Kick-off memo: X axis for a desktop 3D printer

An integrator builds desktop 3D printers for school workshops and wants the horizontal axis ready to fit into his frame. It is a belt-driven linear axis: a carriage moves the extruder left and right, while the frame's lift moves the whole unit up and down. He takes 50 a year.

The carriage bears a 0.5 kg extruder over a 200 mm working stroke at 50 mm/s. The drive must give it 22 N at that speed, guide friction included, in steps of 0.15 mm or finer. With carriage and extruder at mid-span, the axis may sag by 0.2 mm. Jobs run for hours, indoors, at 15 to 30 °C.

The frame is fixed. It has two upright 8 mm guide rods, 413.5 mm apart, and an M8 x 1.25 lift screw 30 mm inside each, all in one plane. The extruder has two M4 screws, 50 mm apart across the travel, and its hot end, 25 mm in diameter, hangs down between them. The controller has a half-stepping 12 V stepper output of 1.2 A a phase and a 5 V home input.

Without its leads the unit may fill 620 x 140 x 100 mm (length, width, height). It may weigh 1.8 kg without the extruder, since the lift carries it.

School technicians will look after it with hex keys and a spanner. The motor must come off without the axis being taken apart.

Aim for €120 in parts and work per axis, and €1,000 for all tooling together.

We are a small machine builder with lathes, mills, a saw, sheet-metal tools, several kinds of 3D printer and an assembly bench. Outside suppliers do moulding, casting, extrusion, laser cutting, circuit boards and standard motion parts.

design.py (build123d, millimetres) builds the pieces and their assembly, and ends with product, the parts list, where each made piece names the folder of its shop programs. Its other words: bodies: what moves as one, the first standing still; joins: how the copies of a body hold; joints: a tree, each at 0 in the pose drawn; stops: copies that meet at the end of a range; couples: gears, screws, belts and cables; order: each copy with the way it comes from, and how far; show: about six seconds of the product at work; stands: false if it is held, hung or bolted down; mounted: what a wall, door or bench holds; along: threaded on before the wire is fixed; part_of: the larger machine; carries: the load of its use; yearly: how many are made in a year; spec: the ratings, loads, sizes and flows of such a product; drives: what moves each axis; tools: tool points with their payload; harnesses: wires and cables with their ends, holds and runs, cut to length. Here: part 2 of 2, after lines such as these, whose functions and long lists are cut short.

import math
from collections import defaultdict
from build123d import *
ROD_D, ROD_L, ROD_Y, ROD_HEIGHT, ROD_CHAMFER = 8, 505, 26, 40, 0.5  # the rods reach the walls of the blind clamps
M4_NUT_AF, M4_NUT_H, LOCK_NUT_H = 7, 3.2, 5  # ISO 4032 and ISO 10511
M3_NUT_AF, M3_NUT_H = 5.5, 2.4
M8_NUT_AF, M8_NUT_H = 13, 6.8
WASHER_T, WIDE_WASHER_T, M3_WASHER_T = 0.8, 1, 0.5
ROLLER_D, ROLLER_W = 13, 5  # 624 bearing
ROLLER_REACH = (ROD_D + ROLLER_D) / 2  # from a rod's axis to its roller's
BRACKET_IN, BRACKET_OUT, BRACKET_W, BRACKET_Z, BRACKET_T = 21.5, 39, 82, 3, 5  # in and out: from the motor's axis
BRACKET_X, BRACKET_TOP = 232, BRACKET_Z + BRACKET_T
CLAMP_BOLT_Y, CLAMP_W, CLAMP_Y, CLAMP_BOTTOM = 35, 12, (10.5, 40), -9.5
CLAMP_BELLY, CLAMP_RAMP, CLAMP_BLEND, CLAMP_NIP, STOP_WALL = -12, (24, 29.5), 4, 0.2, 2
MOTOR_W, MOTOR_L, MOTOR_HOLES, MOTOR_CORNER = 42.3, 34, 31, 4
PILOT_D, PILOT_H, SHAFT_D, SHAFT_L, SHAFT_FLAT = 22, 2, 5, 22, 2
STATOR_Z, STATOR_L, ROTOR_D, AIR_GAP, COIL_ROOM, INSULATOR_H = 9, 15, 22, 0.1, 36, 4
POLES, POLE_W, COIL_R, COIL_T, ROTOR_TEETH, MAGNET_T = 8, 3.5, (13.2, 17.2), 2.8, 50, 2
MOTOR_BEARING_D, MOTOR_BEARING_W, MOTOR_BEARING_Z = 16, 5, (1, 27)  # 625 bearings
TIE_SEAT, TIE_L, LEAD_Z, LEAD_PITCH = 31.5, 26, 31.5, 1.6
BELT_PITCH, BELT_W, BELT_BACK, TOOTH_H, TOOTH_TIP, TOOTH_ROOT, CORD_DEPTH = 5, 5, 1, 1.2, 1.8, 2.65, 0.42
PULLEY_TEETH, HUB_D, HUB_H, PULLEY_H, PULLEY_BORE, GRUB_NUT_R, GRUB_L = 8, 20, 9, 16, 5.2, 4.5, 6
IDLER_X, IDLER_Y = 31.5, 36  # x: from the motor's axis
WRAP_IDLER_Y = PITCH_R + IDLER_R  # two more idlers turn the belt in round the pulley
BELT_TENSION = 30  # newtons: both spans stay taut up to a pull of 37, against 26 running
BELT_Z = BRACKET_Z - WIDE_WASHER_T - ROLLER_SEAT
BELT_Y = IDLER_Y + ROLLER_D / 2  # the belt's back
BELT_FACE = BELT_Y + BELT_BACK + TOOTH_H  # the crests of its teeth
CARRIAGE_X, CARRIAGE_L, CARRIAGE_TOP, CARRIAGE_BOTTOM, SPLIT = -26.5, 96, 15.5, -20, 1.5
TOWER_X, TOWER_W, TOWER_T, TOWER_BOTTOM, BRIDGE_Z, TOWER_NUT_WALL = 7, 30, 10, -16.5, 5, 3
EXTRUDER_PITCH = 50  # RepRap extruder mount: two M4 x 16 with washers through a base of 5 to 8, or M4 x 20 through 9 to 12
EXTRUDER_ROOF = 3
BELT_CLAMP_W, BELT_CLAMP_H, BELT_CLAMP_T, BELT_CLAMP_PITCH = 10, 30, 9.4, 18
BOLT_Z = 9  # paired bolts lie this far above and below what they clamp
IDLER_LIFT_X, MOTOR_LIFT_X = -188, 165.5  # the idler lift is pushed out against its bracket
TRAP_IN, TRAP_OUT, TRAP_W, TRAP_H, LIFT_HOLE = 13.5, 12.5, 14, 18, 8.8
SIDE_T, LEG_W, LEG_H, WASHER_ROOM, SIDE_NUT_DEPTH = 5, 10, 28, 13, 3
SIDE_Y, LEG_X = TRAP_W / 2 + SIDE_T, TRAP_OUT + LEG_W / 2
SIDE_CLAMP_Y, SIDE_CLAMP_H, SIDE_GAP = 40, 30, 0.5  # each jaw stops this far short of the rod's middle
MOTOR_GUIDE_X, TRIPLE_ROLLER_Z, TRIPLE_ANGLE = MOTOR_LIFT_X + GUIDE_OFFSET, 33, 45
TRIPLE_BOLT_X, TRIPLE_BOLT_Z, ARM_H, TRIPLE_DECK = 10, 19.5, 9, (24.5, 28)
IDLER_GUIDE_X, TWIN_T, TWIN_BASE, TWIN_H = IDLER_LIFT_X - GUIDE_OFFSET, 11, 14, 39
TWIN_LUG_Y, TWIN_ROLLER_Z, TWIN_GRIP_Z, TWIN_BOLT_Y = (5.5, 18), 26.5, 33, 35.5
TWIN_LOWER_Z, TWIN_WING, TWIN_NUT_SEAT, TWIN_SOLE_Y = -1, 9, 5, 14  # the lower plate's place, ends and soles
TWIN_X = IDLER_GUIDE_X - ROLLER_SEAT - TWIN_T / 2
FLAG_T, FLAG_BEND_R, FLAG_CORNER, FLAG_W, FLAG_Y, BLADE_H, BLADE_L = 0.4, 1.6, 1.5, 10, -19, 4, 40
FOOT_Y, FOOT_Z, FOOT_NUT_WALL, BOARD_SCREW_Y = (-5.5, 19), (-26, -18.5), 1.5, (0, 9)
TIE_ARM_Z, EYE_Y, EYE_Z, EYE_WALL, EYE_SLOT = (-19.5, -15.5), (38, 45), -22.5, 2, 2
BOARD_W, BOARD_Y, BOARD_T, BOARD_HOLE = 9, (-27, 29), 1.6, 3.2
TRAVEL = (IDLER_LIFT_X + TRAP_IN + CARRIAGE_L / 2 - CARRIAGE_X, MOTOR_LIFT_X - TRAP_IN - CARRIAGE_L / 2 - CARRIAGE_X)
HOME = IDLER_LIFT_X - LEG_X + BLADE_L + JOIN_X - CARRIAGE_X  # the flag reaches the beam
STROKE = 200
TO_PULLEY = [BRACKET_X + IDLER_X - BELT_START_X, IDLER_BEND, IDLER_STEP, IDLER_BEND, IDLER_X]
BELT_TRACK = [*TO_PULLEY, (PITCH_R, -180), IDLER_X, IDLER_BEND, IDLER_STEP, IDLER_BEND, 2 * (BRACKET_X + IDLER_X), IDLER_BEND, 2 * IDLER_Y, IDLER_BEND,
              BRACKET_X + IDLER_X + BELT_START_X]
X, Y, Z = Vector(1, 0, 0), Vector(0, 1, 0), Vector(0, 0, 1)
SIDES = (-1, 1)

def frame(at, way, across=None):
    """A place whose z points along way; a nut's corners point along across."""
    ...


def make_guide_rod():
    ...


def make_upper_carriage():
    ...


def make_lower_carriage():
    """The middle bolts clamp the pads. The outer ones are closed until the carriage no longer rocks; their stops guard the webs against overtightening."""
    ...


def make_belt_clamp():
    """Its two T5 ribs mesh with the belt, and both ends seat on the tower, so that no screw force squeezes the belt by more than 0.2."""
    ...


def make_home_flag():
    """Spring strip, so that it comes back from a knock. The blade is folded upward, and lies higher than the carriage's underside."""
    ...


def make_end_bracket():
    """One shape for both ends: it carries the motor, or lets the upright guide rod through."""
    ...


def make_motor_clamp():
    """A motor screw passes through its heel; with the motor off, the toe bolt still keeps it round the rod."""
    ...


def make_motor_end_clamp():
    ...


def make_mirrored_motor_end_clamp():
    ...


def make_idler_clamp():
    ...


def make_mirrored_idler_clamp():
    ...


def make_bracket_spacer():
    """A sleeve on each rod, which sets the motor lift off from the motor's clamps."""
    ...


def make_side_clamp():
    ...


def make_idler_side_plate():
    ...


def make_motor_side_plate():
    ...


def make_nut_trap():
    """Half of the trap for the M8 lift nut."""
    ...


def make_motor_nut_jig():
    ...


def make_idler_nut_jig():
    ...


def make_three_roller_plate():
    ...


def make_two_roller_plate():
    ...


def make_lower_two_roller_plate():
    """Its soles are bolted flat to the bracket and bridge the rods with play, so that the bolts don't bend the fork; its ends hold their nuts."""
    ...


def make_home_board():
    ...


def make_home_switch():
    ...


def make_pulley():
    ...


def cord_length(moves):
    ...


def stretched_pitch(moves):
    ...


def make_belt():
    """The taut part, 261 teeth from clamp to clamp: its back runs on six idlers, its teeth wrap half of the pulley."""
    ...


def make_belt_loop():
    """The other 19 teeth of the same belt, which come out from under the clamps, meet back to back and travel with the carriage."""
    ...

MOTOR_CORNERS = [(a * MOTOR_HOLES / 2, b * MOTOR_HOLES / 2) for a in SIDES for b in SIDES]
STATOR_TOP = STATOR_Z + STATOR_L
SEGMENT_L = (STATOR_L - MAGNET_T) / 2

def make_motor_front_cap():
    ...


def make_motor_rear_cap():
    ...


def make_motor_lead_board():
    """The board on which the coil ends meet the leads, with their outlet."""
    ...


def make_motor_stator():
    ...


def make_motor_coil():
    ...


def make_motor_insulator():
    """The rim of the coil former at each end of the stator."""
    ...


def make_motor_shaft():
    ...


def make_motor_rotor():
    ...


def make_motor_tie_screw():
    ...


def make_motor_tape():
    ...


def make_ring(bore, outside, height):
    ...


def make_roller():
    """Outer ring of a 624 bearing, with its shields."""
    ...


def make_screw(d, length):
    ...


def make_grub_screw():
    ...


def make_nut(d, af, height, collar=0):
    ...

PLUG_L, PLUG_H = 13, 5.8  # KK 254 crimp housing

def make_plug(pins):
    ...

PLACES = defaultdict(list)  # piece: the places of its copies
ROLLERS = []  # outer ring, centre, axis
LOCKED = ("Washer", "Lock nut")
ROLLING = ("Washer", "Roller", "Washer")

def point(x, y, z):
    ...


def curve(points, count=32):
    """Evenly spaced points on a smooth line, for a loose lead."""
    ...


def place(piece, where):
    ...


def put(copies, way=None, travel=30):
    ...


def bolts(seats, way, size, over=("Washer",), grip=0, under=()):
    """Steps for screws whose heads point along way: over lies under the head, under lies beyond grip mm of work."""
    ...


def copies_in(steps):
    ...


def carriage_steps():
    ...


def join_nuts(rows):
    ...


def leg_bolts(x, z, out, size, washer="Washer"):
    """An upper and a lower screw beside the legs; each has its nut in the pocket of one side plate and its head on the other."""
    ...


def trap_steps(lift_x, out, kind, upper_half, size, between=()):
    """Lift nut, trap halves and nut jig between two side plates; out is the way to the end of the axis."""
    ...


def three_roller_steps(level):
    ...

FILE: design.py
def two_roller_steps(piece, level, base):
    name = f"two-roller plate {'upper' if level > 0 else 'lower'}"
    steps = [put(place(piece, Pos(TWIN_X, 0, base) * Rot(90 - 90 * level, 0, 0)))]
    steps += bolts([(TWIN_X + TWIN_T / 2, side * ROLLER_REACH, base + level * TWIN_ROLLER_Z) for side in SIDES], X, "M4x25", ROLLING, TWIN_T, LOCKED)
    steps += bolts([(TWIN_X, -TWIN_LUG_Y[1], base + level * TWIN_GRIP_Z)], -Y, "M4x45", grip=2 * TWIN_LUG_Y[1], under=LOCKED)
    return [{"group": name, "steps": steps}, put(f"@{name}", Z * level, 50)]


def side_clamp_steps(x):
    steps = []
    for side in SIDES:
        steps.append(put(place("Side clamp", Pos(x, side * ROD_Y, 0) * Rot(90 - 90 * side, 0, 0)), Y * side))
        steps += bolts([(x, side * SIDE_CLAMP_Y, level * BOLT_Z) for level in SIDES], Y * side, "M4x40", ("Wide washer",))
    return steps


def bracket_steps(out, idler_ys):
    seats = [(out * (BRACKET_X + IDLER_X), side * y, BRACKET_TOP) for y in idler_ys for side in SIDES]
    return [put(place("End bracket", Pos(out * BRACKET_X, 0, 0) * Rot(0, 0, 90 - 90 * out))),
            *bolts(seats, Z, "M4x20", grip=BRACKET_T, under=("Guide washer", *ROLLING, "Guide washer", "Lock nut"))]


def belt_clamp_steps():
    steps = [{"put": [place("Belt loop", Pos(CARRIAGE_X + TOWER_X, -BELT_FACE, BELT_Z - BELT_W / 2))], "in_place": "threaded"}]
    for end in SIDES:
        at = Vector(CARRIAGE_X + TOWER_X + end * BELT_CLAMP_PITCH / 2, -BELT_Y, BELT_Z)
        steps.append(put(place("Belt clamp", Pos(at) * Rot(0, 90 + 90 * end, 0)), X * end / 3 - Y))
        steps += bolts([at - Y * BELT_CLAMP_T + Z * level * BOLT_Z for level in SIDES], -Y, "M4x20", ("Wide washer",))
    return steps


def clamp_bolts(x, ys, z, size):
    return bolts([(x, y, z) for y in ys], -Z, size, grip=BRACKET_TOP - z, under=LOCKED)


def rod_clamp_steps(x, front, rear):
    """A clamp for each rod, given as piece and turn; each gets its toe bolt before the next comes."""
    steps = []
    for side, (piece, turn) in zip(SIDES, (front, rear)):
        steps += [put(place(piece, Pos(x, 0, 0) * Rot(0, 0, turn)), -Z, 50), *clamp_bolts(x, [side * CLAMP_BOLT_Y], CLAMP_BOTTOM, "M4x25")]
    return steps


PULLEY_TURN = (cord_length(TO_PULLEY) / stretched_pitch(BELT_TRACK) - 0.5) % 1 * 360 / PULLEY_TEETH  # in mesh with the belt
ON_MOTOR = Pos(BRACKET_X, 0, BRACKET_TOP)
ON_SHAFT = ON_MOTOR * Rot(0, 0, PULLEY_TURN)
ON_PULLEY = ON_SHAFT * Pos(0, 0, -SHAFT_L)
MOTOR_FIXED = [
    *(place(piece, ON_MOTOR) for piece in ("Motor front cap", "Motor stator", "Motor rear cap", "Motor lead board")),
    *(place("Motor coil", ON_MOTOR * Pos(0, 0, STATOR_Z + STATOR_L / 2) * Rot(0, 0, k * 360 / POLES)) for k in range(POLES)),
    *(place("Motor insulator", ON_MOTOR * Pos(0, 0, z)) for z in (STATOR_Z - INSULATOR_H, STATOR_TOP)),
    *(place("Motor tie screw", ON_MOTOR * Pos(x, y, TIE_SEAT)) for x, y in MOTOR_CORNERS),
    *(place("Motor bearing outer ring", ON_MOTOR * Pos(0, 0, z)) for z in MOTOR_BEARING_Z),
    place("Motor wave washer", ON_MOTOR * Pos(0, 0, MOTOR_BEARING_Z[1] + MOTOR_BEARING_W))]
MOTOR_TURNING = [
    place("Motor shaft", ON_SHAFT), place("Motor magnet", ON_SHAFT * Pos(0, 0, STATOR_Z + SEGMENT_L)),
    *(place("Motor rotor", ON_SHAFT * Pos(0, 0, STATOR_Z + k * (SEGMENT_L + MAGNET_T)) * Rot(0, 0, k * 180 / ROTOR_TEETH)) for k in (0, 1)),
    *(place("Motor bearing inner ring", ON_SHAFT * Pos(0, 0, z)) for z in MOTOR_BEARING_Z)]
PULLEY_STEPS = [
    {"group": "pulley", "steps": [put(place("Pulley", ON_PULLEY)), put(place("Nut M3", ON_PULLEY * frame((-GRUB_NUT_R, 0, HUB_H / 2), -X)), -Z)]},
    put("@pulley", -Z),
    put(place("Grub screw", ON_PULLEY * frame((-SHAFT_D / 2 - GRUB_L, 0, HUB_H / 2), -X)), -X.rotate(Axis.Z, PULLEY_TURN))]

EXTRUDER_NUTS = [place("Nut", frame((CARRIAGE_X + TOWER_X, side * EXTRUDER_PITCH / 2, CARRIAGE_TOP - EXTRUDER_ROOF), -Z)) for side in SIDES]
CARRIAGE_STEPS = carriage_steps()
CARRIAGE_ROLLERS = ROLLERS[:]
MOTOR_BRACKET_STEPS, IDLER_BRACKET_STEPS = bracket_steps(1, (IDLER_Y, WRAP_IDLER_Y)), bracket_steps(-1, (IDLER_Y,))
BELT_IDLERS = ROLLERS[len(CARRIAGE_ROLLERS):]

MOTOR_LIFT_STEPS = trap_steps(MOTOR_LIFT_X, 1, "Motor", "Nut trap", "M4x35", three_roller_steps(1) + three_roller_steps(-1))
MOTOR_LIFT_STEPS += bolts([(MOTOR_GUIDE_X + TRIPLE_BOLT_X, SIDE_Y, level * TRIPLE_BOLT_Z) for level in SIDES], Y, "M4x35", grip=2 * SIDE_Y, under=LOCKED)
MOTOR_LIFT_STEPS += leg_bolts(MOTOR_GUIDE_X - TRIPLE_BOLT_X, TRIPLE_BOLT_Z, 1, "M4x35")
BOARD_X = IDLER_LIFT_X - LEG_X
ON_BOARD = Pos(BOARD_X, 0, FOOT_Z[0] - BOARD_T)
IDLER_LIFT_STEPS = trap_steps(IDLER_LIFT_X, -1, "Idler", "White nut trap", "M4x40") + [
    put([place("Nut M3", Pos(BOARD_X, y, FOOT_Z[0] + FOOT_NUT_WALL)) for y in BOARD_SCREW_Y], X, 40),
    {"group": "home board", "steps": [put(place("Home board", ON_BOARD)), put(place("Home switch", ON_BOARD * Pos(0, FLAG_Y, BOARD_T)), Z)]},
    put("@home board", -Z),
    *bolts([(BOARD_X, y, FOOT_Z[0] - BOARD_T) for y in BOARD_SCREW_Y], -Z, "M3x6", ())]
TWIN_STEPS = two_roller_steps("Two-roller Z plate", 1, BRACKET_TOP) + two_roller_steps("Lower two-roller Z plate", -1, TWIN_LOWER_Z)
TWIN_STEPS += bolts([(TWIN_X, side * TWIN_BOLT_Y, BRACKET_TOP + TWIN_BASE) for side in SIDES], Z, "M4x35",
                    grip=BRACKET_TOP + TWIN_BASE + TWIN_NUT_SEAT - TWIN_LOWER_Z, under=("Lock nut",))
Z_ROLLERS = ROLLERS[len(CARRIAGE_ROLLERS) + len(BELT_IDLERS):]

BELT_CLAMP_STEPS, PRELOAD_STEPS = belt_clamp_steps(), join_nuts(SIDES)

END_CLAMP_X = BRACKET_X + MOTOR_HOLES / 2
MOTOR_PLUG_AT, HOME_PLUG_AT = (365, 2, PLUG_H / 2 - ROD_HEIGHT), (-258, 58, PLUG_H / 2 - ROD_HEIGHT)
OUTLET_X, OUTLET_Z = BRACKET_X - MOTOR_W / 2, BRACKET_TOP + LEAD_Z
PHASE_A_WAY = [(206, 2, 45), (210, 3, 51), (218, 7, 54), (227, 14, 50), (235, 22, 45), (243, 28, 37), (256, 28, 25), (270, 23, 16), (282, 9, 12),
               (282, -9, 11), (278, -30, 2), (275, -38, -11), (282, -35, -21), (299, -21, -29), (322, -6, -35), (345, 3, -37)]
PHASE_B_WAY = [(206, -2, 45), (210, -3, 52), (219, 0, 57), (237, 6, 60), (270, 8, 48), (293, 4, 32), (303, -7, 14), (303, -18, -4), (305, -26, -19),
               (318, -17, -33), (333, -6, -37), (346, -1, -37)]

ORDER = [
    {"group": "motor lift", "steps": MOTOR_LIFT_STEPS}, put("@motor lift"),
    *(put(place("Guide rod", Pos(0, side * ROD_Y, 0)), Y * side) for side in SIDES),
    *side_clamp_steps(MOTOR_LIFT_X + LEG_X),
    {"group": "carriage", "steps": CARRIAGE_STEPS}, put("@carriage", -X, 300), *PRELOAD_STEPS,
    {"group": "idler lift", "steps": IDLER_LIFT_STEPS}, put("@idler lift", -X, 90),
    *side_clamp_steps(IDLER_LIFT_X - LEG_X),
    put([place("Bracket spacer", frame((MOTOR_LIFT_X + TRAP_OUT + LEG_W, side * ROD_Y, 0), X)) for side in SIDES], X, 80),
    {"group": "motor bracket", "steps": MOTOR_BRACKET_STEPS}, put("@motor bracket", X, 60),
    *rod_clamp_steps(END_CLAMP_X, ("Mirrored motor end clamp", 0), ("Motor end clamp", 0)),
    *rod_clamp_steps(END_CLAMP_X - MOTOR_HOLES, ("Motor clamp", 180), ("Motor clamp", 0)),
    {"group": "motor", "steps": [put(MOTOR_FIXED + MOTOR_TURNING), {"put": [place("Motor tape", ON_MOTOR)], "in_place": "wound"}, *PULLEY_STEPS]},
    put("@motor", Z, 70),
    *bolts([(BRACKET_X + x, y, CLAMP_BELLY) for x, y in MOTOR_CORNERS], -Z, "M3x25", ("Washer M3",)),
    {"group": "idler bracket", "steps": IDLER_BRACKET_STEPS}, put("@idler bracket", -X, 60),
    *rod_clamp_steps(-END_CLAMP_X, ("Idler clamp", 180), ("Mirrored idler clamp", 180)),
    *clamp_bolts(-END_CLAMP_X, [side * MOTOR_HOLES / 2 for side in SIDES], CLAMP_BELLY, "M4x30"),
    *TWIN_STEPS,
    {"put": [place("Belt", Pos(0, 0, BELT_Z - BELT_W / 2))], "in_place": "threaded"},
    *BELT_CLAMP_STEPS,
    put([place("Motor plug", Pos(MOTOR_PLUG_AT)), place("Home plug", Pos(HOME_PLUG_AT) * Rot(0, 0, 180))], Z)]


def copies(piece, shape):
    return [where * shape for where in PLACES[piece]]


if __name__ == "__main__":
    assembly = Compound(children=[
        *copies("Guide rod", make_guide_rod()),  # Guide rod
        *copies("Upper carriage", make_upper_carriage()),  # Upper carriage
        *copies("Lower carriage", make_lower_carriage()),  # Lower carriage
        *copies("Belt clamp", make_belt_clamp()),  # Belt clamp
        *copies("Home flag", make_home_flag()),  # Home flag
        *copies("End bracket", make_end_bracket()),  # End bracket
        *copies("Motor clamp", make_motor_clamp()),  # Motor clamp
        *copies("Motor end clamp", make_motor_end_clamp()),  # Motor end clamp
        *copies("Mirrored motor end clamp", make_mirrored_motor_end_clamp()),  # Mirrored motor end clamp
        *copies("Idler clamp", make_idler_clamp()),  # Idler clamp
        *copies("Mirrored idler clamp", make_mirrored_idler_clamp()),  # Mirrored idler clamp
        *copies("Bracket spacer", make_bracket_spacer()),  # Bracket spacer
        *copies("Side clamp", make_side_clamp()),  # Side clamp
        *copies("Motor side plate", make_motor_side_plate()),  # Motor side plate
        *copies("Idler side plate", make_idler_side_plate()),  # Idler side plate
        *copies("Nut trap", make_nut_trap()),  # Nut trap
        *copies("White nut trap", make_nut_trap()),  # White nut trap
        *copies("Motor nut jig", make_motor_nut_jig()),  # Motor nut jig
        *copies("Idler nut jig", make_idler_nut_jig()),  # Idler nut jig
        *copies("Three-roller Z plate", make_three_roller_plate()),  # Three-roller Z plate
        *copies("Two-roller Z plate", make_two_roller_plate()),  # Two-roller Z plate
        *copies("Lower two-roller Z plate", make_lower_two_roller_plate()),  # Lower two-roller Z plate
        *copies("Home board", make_home_board()),  # Home board
        *copies("Home switch", make_home_switch()),  # Home switch
        *copies("Pulley", make_pulley()),  # Pulley
        *copies("Belt", make_belt()),  # Belt
        *copies("Belt loop", make_belt_loop()),  # Belt loop
        *copies("Motor front cap", make_motor_front_cap()),  # Motor front cap
        *copies("Motor stator", make_motor_stator()),  # Motor stator
        *copies("Motor coil", make_motor_coil()),  # Motor coil
        *copies("Motor insulator", make_motor_insulator()),  # Motor insulator
        *copies("Motor rear cap", make_motor_rear_cap()),  # Motor rear cap
        *copies("Motor lead board", make_motor_lead_board()),  # Motor lead board
        *copies("Motor tie screw", make_motor_tie_screw()),  # Motor tie screw
        *copies("Motor shaft", make_motor_shaft()),  # Motor shaft
        *copies("Motor rotor", make_motor_rotor()),  # Motor rotor
        *copies("Motor magnet", make_ring(7, 19, MAGNET_T)),  # Motor magnet
        *copies("Motor bearing inner ring", make_ring(SHAFT_D, 8.5, MOTOR_BEARING_W)),  # Motor bearing inner ring
        *copies("Motor bearing outer ring", make_ring(8.6, MOTOR_BEARING_D, MOTOR_BEARING_W)),  # Motor bearing outer ring
        *copies("Motor wave washer", make_ring(11, 15.6, 0.5)),  # Motor wave washer
        *copies("Motor tape", make_motor_tape()),  # Motor tape
        *copies("Motor plug", make_plug(4)),  # Motor plug
        *copies("Home plug", make_plug(3)),  # Home plug
        *copies("Roller", make_roller()),  # Roller
        *copies("Roller inner ring", make_ring(4, 6.9, ROLLER_W)),  # Roller inner ring
        *copies("Screw M4x16", make_screw(4, 16)),  # Screw M4x16
        *copies("Screw M4x20", make_screw(4, 20)),  # Screw M4x20
        *copies("Screw M4x25", make_screw(4, 25)),  # Screw M4x25
        *copies("Screw M4x30", make_screw(4, 30)),  # Screw M4x30
        *copies("Screw M4x35", make_screw(4, 35)),  # Screw M4x35
        *copies("Screw M4x40", make_screw(4, 40)),  # Screw M4x40
        *copies("Screw M4x45", make_screw(4, 45)),  # Screw M4x45
        *copies("Screw M3x6", make_screw(3, 6)),  # Screw M3x6
        *copies("Screw M3x25", make_screw(3, 25)),  # Screw M3x25
        *copies("Grub screw", make_grub_screw()),  # Grub screw
        *copies("Washer", make_ring(4.3, 9, WASHER_T)),  # Washer
        *copies("Wide washer", make_ring(4.3, 12, WIDE_WASHER_T)),  # Wide washer
        *copies("Guide washer", make_ring(4.3, 16, WIDE_WASHER_T)),  # Guide washer
        *copies("Washer M3", make_ring(3.2, 7, M3_WASHER_T)),  # Washer M3
        *copies("Nut", make_nut(4, M4_NUT_AF, M4_NUT_H)),  # Nut
        *copies("Lock nut", make_nut(4, M4_NUT_AF, M4_NUT_H, LOCK_NUT_H - M4_NUT_H)),  # Lock nut
        *copies("Nut M3", make_nut(3, M3_NUT_AF, M3_NUT_H)),  # Nut M3
        *copies("Lift nut", make_nut(8, M8_NUT_AF, M8_NUT_H)),  # Lift nut
    ])


def printed(folder, finish="black plastic"):
    return {"folder": folder, "material": "ABS", "finish": finish}


def of_motor(material, finish, grams, **more):
    return {"bought": "NEMA 17 stepper motor 42 x 34, 1.8 degrees, 1.2 A, 0.28 N m", "material": material, "finish": finish, "grams": grams, **more}


def of_belt(grams):
    return {"bought": "endless timing belt T5-1400 x 5, 280 teeth, corded polyurethane", "material": "TPU", "finish": "#bab6a4 plastic", "grams": grams}


WHEELS = [(f"{kind} {k}", body, *roller) for kind, body, rollers in (("roller", "carriage", CARRIAGE_ROLLERS), ("idler", "frame", BELT_IDLERS), ("Z roller", "frame", Z_ROLLERS))
          for k, roller in enumerate(rollers, 1)]

product = {
    "name": "RepRap Mendel X axis",
    "yearly": 50,
    "part_of": "RepRap Mendel 3D printer",
    "pieces": {
        "Guide rod": {"folder": "guide_rod", "material": "hardened shaft steel", "finish": "polished steel"},
        "Upper carriage": printed("upper_carriage"),
        "Lower carriage": printed("lower_carriage"),
        "Belt clamp": printed("belt_clamp", "white plastic"),
        "End bracket": printed("end_bracket"),
        "Motor clamp": printed("motor_clamp"),
        "Motor end clamp": printed("motor_end_clamp"),
        "Mirrored motor end clamp": printed("mirrored_motor_end_clamp"),
        "Idler clamp": printed("idler_clamp"),
        "Mirrored idler clamp": printed("mirrored_idler_clamp"),
        "Bracket spacer": printed("bracket_spacer"),
        "Side clamp": printed("side_clamp"),
        "Motor side plate": printed("motor_side_plate"),
        "Idler side plate": printed("idler_side_plate"),
        "Nut trap": printed("nut_trap"),
        "White nut trap": printed("nut_trap", "white plastic"),
        "Motor nut jig": printed("motor_nut_jig"),
        "Idler nut jig": printed("idler_nut_jig"),
        "Three-roller Z plate": printed("three_roller_plate"),
        "Two-roller Z plate": printed("two_roller_plate"),
        "Lower two-roller Z plate": printed("lower_two_roller_plate"),
        "Pulley": printed("pulley"),
        "Home flag": {"folder": "home_flag", "material": "stainless spring steel 301", "finish": "stainless steel"},
        "Home board": {"folder": "home_board", "material": "FR4", "finish": "black plastic"},
        "Home switch": {"bought": "slotted optical switch ITR9608-F, 5 V 20 mA", "material": "PC", "finish": "black plastic", "grams": 1},
        "Belt": of_belt(15),
        "Belt loop": of_belt(1),
        "Motor front cap": of_motor("aluminium A380", "aluminium", 27, threads=[
            {"male": False, "d": 3, "pitch": 0.5, "from": [x, y, 0], "to": [x, y, STATOR_Z]} for x, y in MOTOR_CORNERS]),
        "Motor stator": of_motor("electrical steel M400-50A", "blackened steel", 86),
        "Motor coil": of_motor("copper", "copper", 3),
        "Motor insulator": of_motor("PA6", "white plastic", 1),
        "Motor rear cap": of_motor("aluminium A380", "aluminium", 22),
        "Motor lead board": of_motor("FR4", "white plastic", 1),  # in one with the nylon outlet that grips the leads
        "Motor tie screw": of_motor("bolt steel 23MnB4", "zinc steel", 2, threads=[{"male": True, "d": 3, "pitch": 0.5, "from": [0, 0, 0], "to": [0, 0, -TIE_L]}]),
        "Motor shaft": of_motor("stainless steel 303", "stainless steel", 12),
        "Motor rotor": of_motor("electrical steel M400-50A", "steel", 16),
        "Motor magnet": of_motor("steel", "nickel", 4),
        "Motor bearing inner ring": of_motor("bearing steel 100Cr6", "steel", 1.5),
        "Motor bearing outer ring": of_motor("bearing steel 100Cr6", "steel", 3.5),
        "Motor wave washer": of_motor("spring steel", "blackened steel", 0.2),
        "Motor tape": {"bought": "masking tape 19 mm", "material": "card", "finish": "#c9c6b2 paint", "grams": 1},
        "Motor plug": {"bought": "KK 254 plug, 4 pins", "material": "PA6", "finish": "white plastic", "grams": 1},
        "Home plug": {"bought": "KK 254 plug, 3 pins", "material": "PA6", "finish": "white plastic", "grams": 1},
        "Roller": {"bought": "BEARING 624"},
        "Roller inner ring": {"bought": "BEARING 624"},
        # Every screw that ends in a plain nut or in the motor, the grub screw too, has a polyamide locking patch to DIN 267-28
        **{piece: {"bought": piece.replace("Screw", "ISO4762"), "finish": "zinc steel"} for piece in PLACES if piece.startswith("Screw")},
        "Grub screw": {"bought": "ISO4026 M3x6"},
        "Washer": {"bought": "ISO7089 M4"},
        "Wide washer": {"bought": "washer DIN 9021 M4, 4.3 x 12 x 1", "material": "mild steel S235", "finish": "zinc steel", "grams": 0.8},
        "Guide washer": {"bought": "mudguard washer M4, 4.3 x 16 x 1", "material": "mild steel S235", "finish": "zinc steel", "grams": 1.5},
        "Washer M3": {"bought": "ISO7089 M3"},
        "Nut": {"bought": "ISO4032 M4"},
        "Lock nut": {"bought": "ISO10511 M4"},
        "Nut M3": {"bought": "ISO4032 M3"},
        "Lift nut": {"bought": "ISO4032 M8"},
    },
    "bodies": {
        "frame": [],
        "carriage": [c for c in copies_in(CARRIAGE_STEPS + PRELOAD_STEPS + BELT_CLAMP_STEPS) if not c.startswith("Roller-")],
        "rotor": MOTOR_TURNING + copies_in(PULLEY_STEPS),
        **{name: [ring] for name, _, ring, _, _ in WHEELS},
    },
    "joins": [["Motor tape-1", "Motor stator-1", "glue"], ["Home switch-1", "Home board-1", "solder"], *([nut, "Upper carriage-1", "press"] for nut in EXTRUDER_NUTS)],
    "joints": [
        {"name": "x", "type": "slide", "on": "frame", "moves": "carriage", "at": point(CARRIAGE_X, -ROD_Y, 0), "axis": [1, 0, 0], "range": TRAVEL},
        {"name": "motor", "type": "hinge", "on": "frame", "moves": "rotor", "at": point(BRACKET_X, 0, BRACKET_TOP + MOTOR_BEARING_Z[0]), "axis": [0, 0, 1]},
        *({"name": name, "type": "hinge", "on": body, "moves": name, "at": point(*at), "axis": list(axis)} for name, body, _, at, axis in WHEELS),
    ],
    "stops": [{"joint": "x", "at": TRAVEL[0], "between": ["Upper carriage-1", "White nut trap-1"]},
              {"joint": "x", "at": TRAVEL[1], "between": ["Upper carriage-1", "Nut trap-2"]}],
    "couples": [
        {"follows": "motor", "drive": "x", "ratio": -360 / (PULLEY_TEETH * BELT_PITCH), "between": ["Pulley-1", "Belt clamp-1"], "belt": "Belt-1"},
        *({"follows": name, "drive": "motor", "between": [ring, "Pulley-1"], "belt": "Belt-1", "crossed": True} for name, _, ring, _, _ in WHEELS if name.startswith("idler")),
        *({"follows": name, "drive": "x", "between": [ring, f"Guide rod-{1 + (at.Y > 0)}"], "friction": True} for name, body, ring, at, _ in WHEELS if body == "carriage"),
    ],
    # 0.17 N m running and 0.28 N m holding, on a pitch radius of 6.37 mm
    "drives": [{"joint": "x", "by": ["Motor stator-1", "Motor rotor-1"], "rated": 26, "peak": 44, "speed": 50}],
    "tools": [{"on": "Upper carriage-1", "at": point(CARRIAGE_X + TOWER_X, 0, CARRIAGE_TOP), "payload_kg": 0.5}],
    # Supplies, both fused at the controller on the printer's frame, whose loom meets the two plugs; cutting them is the only stop circuit:
    #   12 V, chopped to 1.2 A a phase by the X driver: motor plug, four AWG24 leads, stepper motor
    #   5 V, 21 mA: home plug, three AWG26 wires, J1 of the home board; HOME goes to the X-min input
    "harnesses": [
        {"name": "Motor leads",
         "ends": {"phase A": {"on": "Motor lead board-1", "by": "lead", "at": point(OUTLET_X, LEAD_PITCH, OUTLET_Z), "out": [-1, 0, 0], "row": [0, -1, 0], "pitch": LEAD_PITCH},
                  "phase B": {"on": "Motor lead board-1", "by": "lead", "at": point(OUTLET_X, -LEAD_PITCH, OUTLET_Z), "out": [-1, 0, 0], "row": [0, -1, 0], "pitch": LEAD_PITCH},
                  "driver": {"on": "Motor plug-1", "drawn": "Motor plug-1", "by": "KK 4", "at": point(*MOTOR_PLUG_AT), "out": [-1, 0, 0], "row": [0, -1, 0]}},
         # The leads hang loose until they are tied into the printer's loom; "dressed" keeps their curves
         "runs": [{"via": ["phase A", 283, *curve(PHASE_A_WAY), "driver"], "dressed": True},
                  {"via": ["phase B", 246, *curve(PHASE_B_WAY), "driver"], "dressed": True}],
         "wires": [["A+", "phase A.1", "driver.1", "AWG24 red", 1.2], ["A-", "phase A.2", "driver.2", "AWG24 orange", 1.2],
                   ["B+", "phase B.1", "driver.3", "AWG24 yellow", 1.2], ["B-", "phase B.2", "driver.4", "AWG24 black", 1.2]]},
        {"name": "Home lead",
         "ends": {"switch": {"board": "Home board-1", "ref": "J1"},
                  "input": {"on": "Home plug-1", "drawn": "Home plug-1", "by": "KK 3", "at": point(*HOME_PLUG_AT), "out": [1, 0, 0], "row": [0, 1, 0]}},
         "holds": {"tie": {"tie": "Idler nut jig-1", "at": point(BOARD_X, sum(EYE_Y) / 2, EYE_Z - 1), "along": [0, 1, 0]}},
         "runs": [["switch", 11, "tie", 68, "input"]],
         "wires": [["+5V", "switch.1", "input.1", "AWG26 red", 0.03], ["HOME", "switch.2", "input.2", "AWG26 green", 0.01], ["GND", "switch.3", "input.3", "AWG26 black", 0.03]]},
    ],
    "order": ORDER,  # the inner idlers are then pushed out to tension the belt, and the Z rollers are set on the printer's rods
    "show": [{"move": {"x": HOME}, "seconds": 2}, {"move": {"x": HOME + STROKE}, "seconds": 4, "steady": True}],
    # In the printer the axis rests on its two lift nuts alone; the Z rollers only guide it
    "stands": False,
    "mounted": ["Lift nut-1", "Lift nut-2"],
    "carries": [{"on": ["Upper carriage-1"], "newtons": 5}],
    "spec": {
        "grams": 1500,
        "volts": 12,
        "work": [{"drive": "motor", "by": "motor", "out": "x", "travel": 40, "newtons": 22, "rated": 170}],  # travel for one turn
        "loads": [{"on": "Upper carriage-1", "newtons": 44, "way": [1, 0, 0], "at": point(CARRIAGE_X + TOWER_X, -BELT_Y, BELT_Z)},  # the belt's pull at stall
                  *({"on": f"End bracket-{k}", "newtons": 2 * BELT_TENSION, "way": [-out, 0, 0], "at": point(out * (BRACKET_X + IDLER_X), 0, BELT_Z)}
                    for k, out in ((1, 1), (2, -1)))],  # both runs of the belt
        "mates": [["End bracket-1", "NEMA 17"]],
    },
}
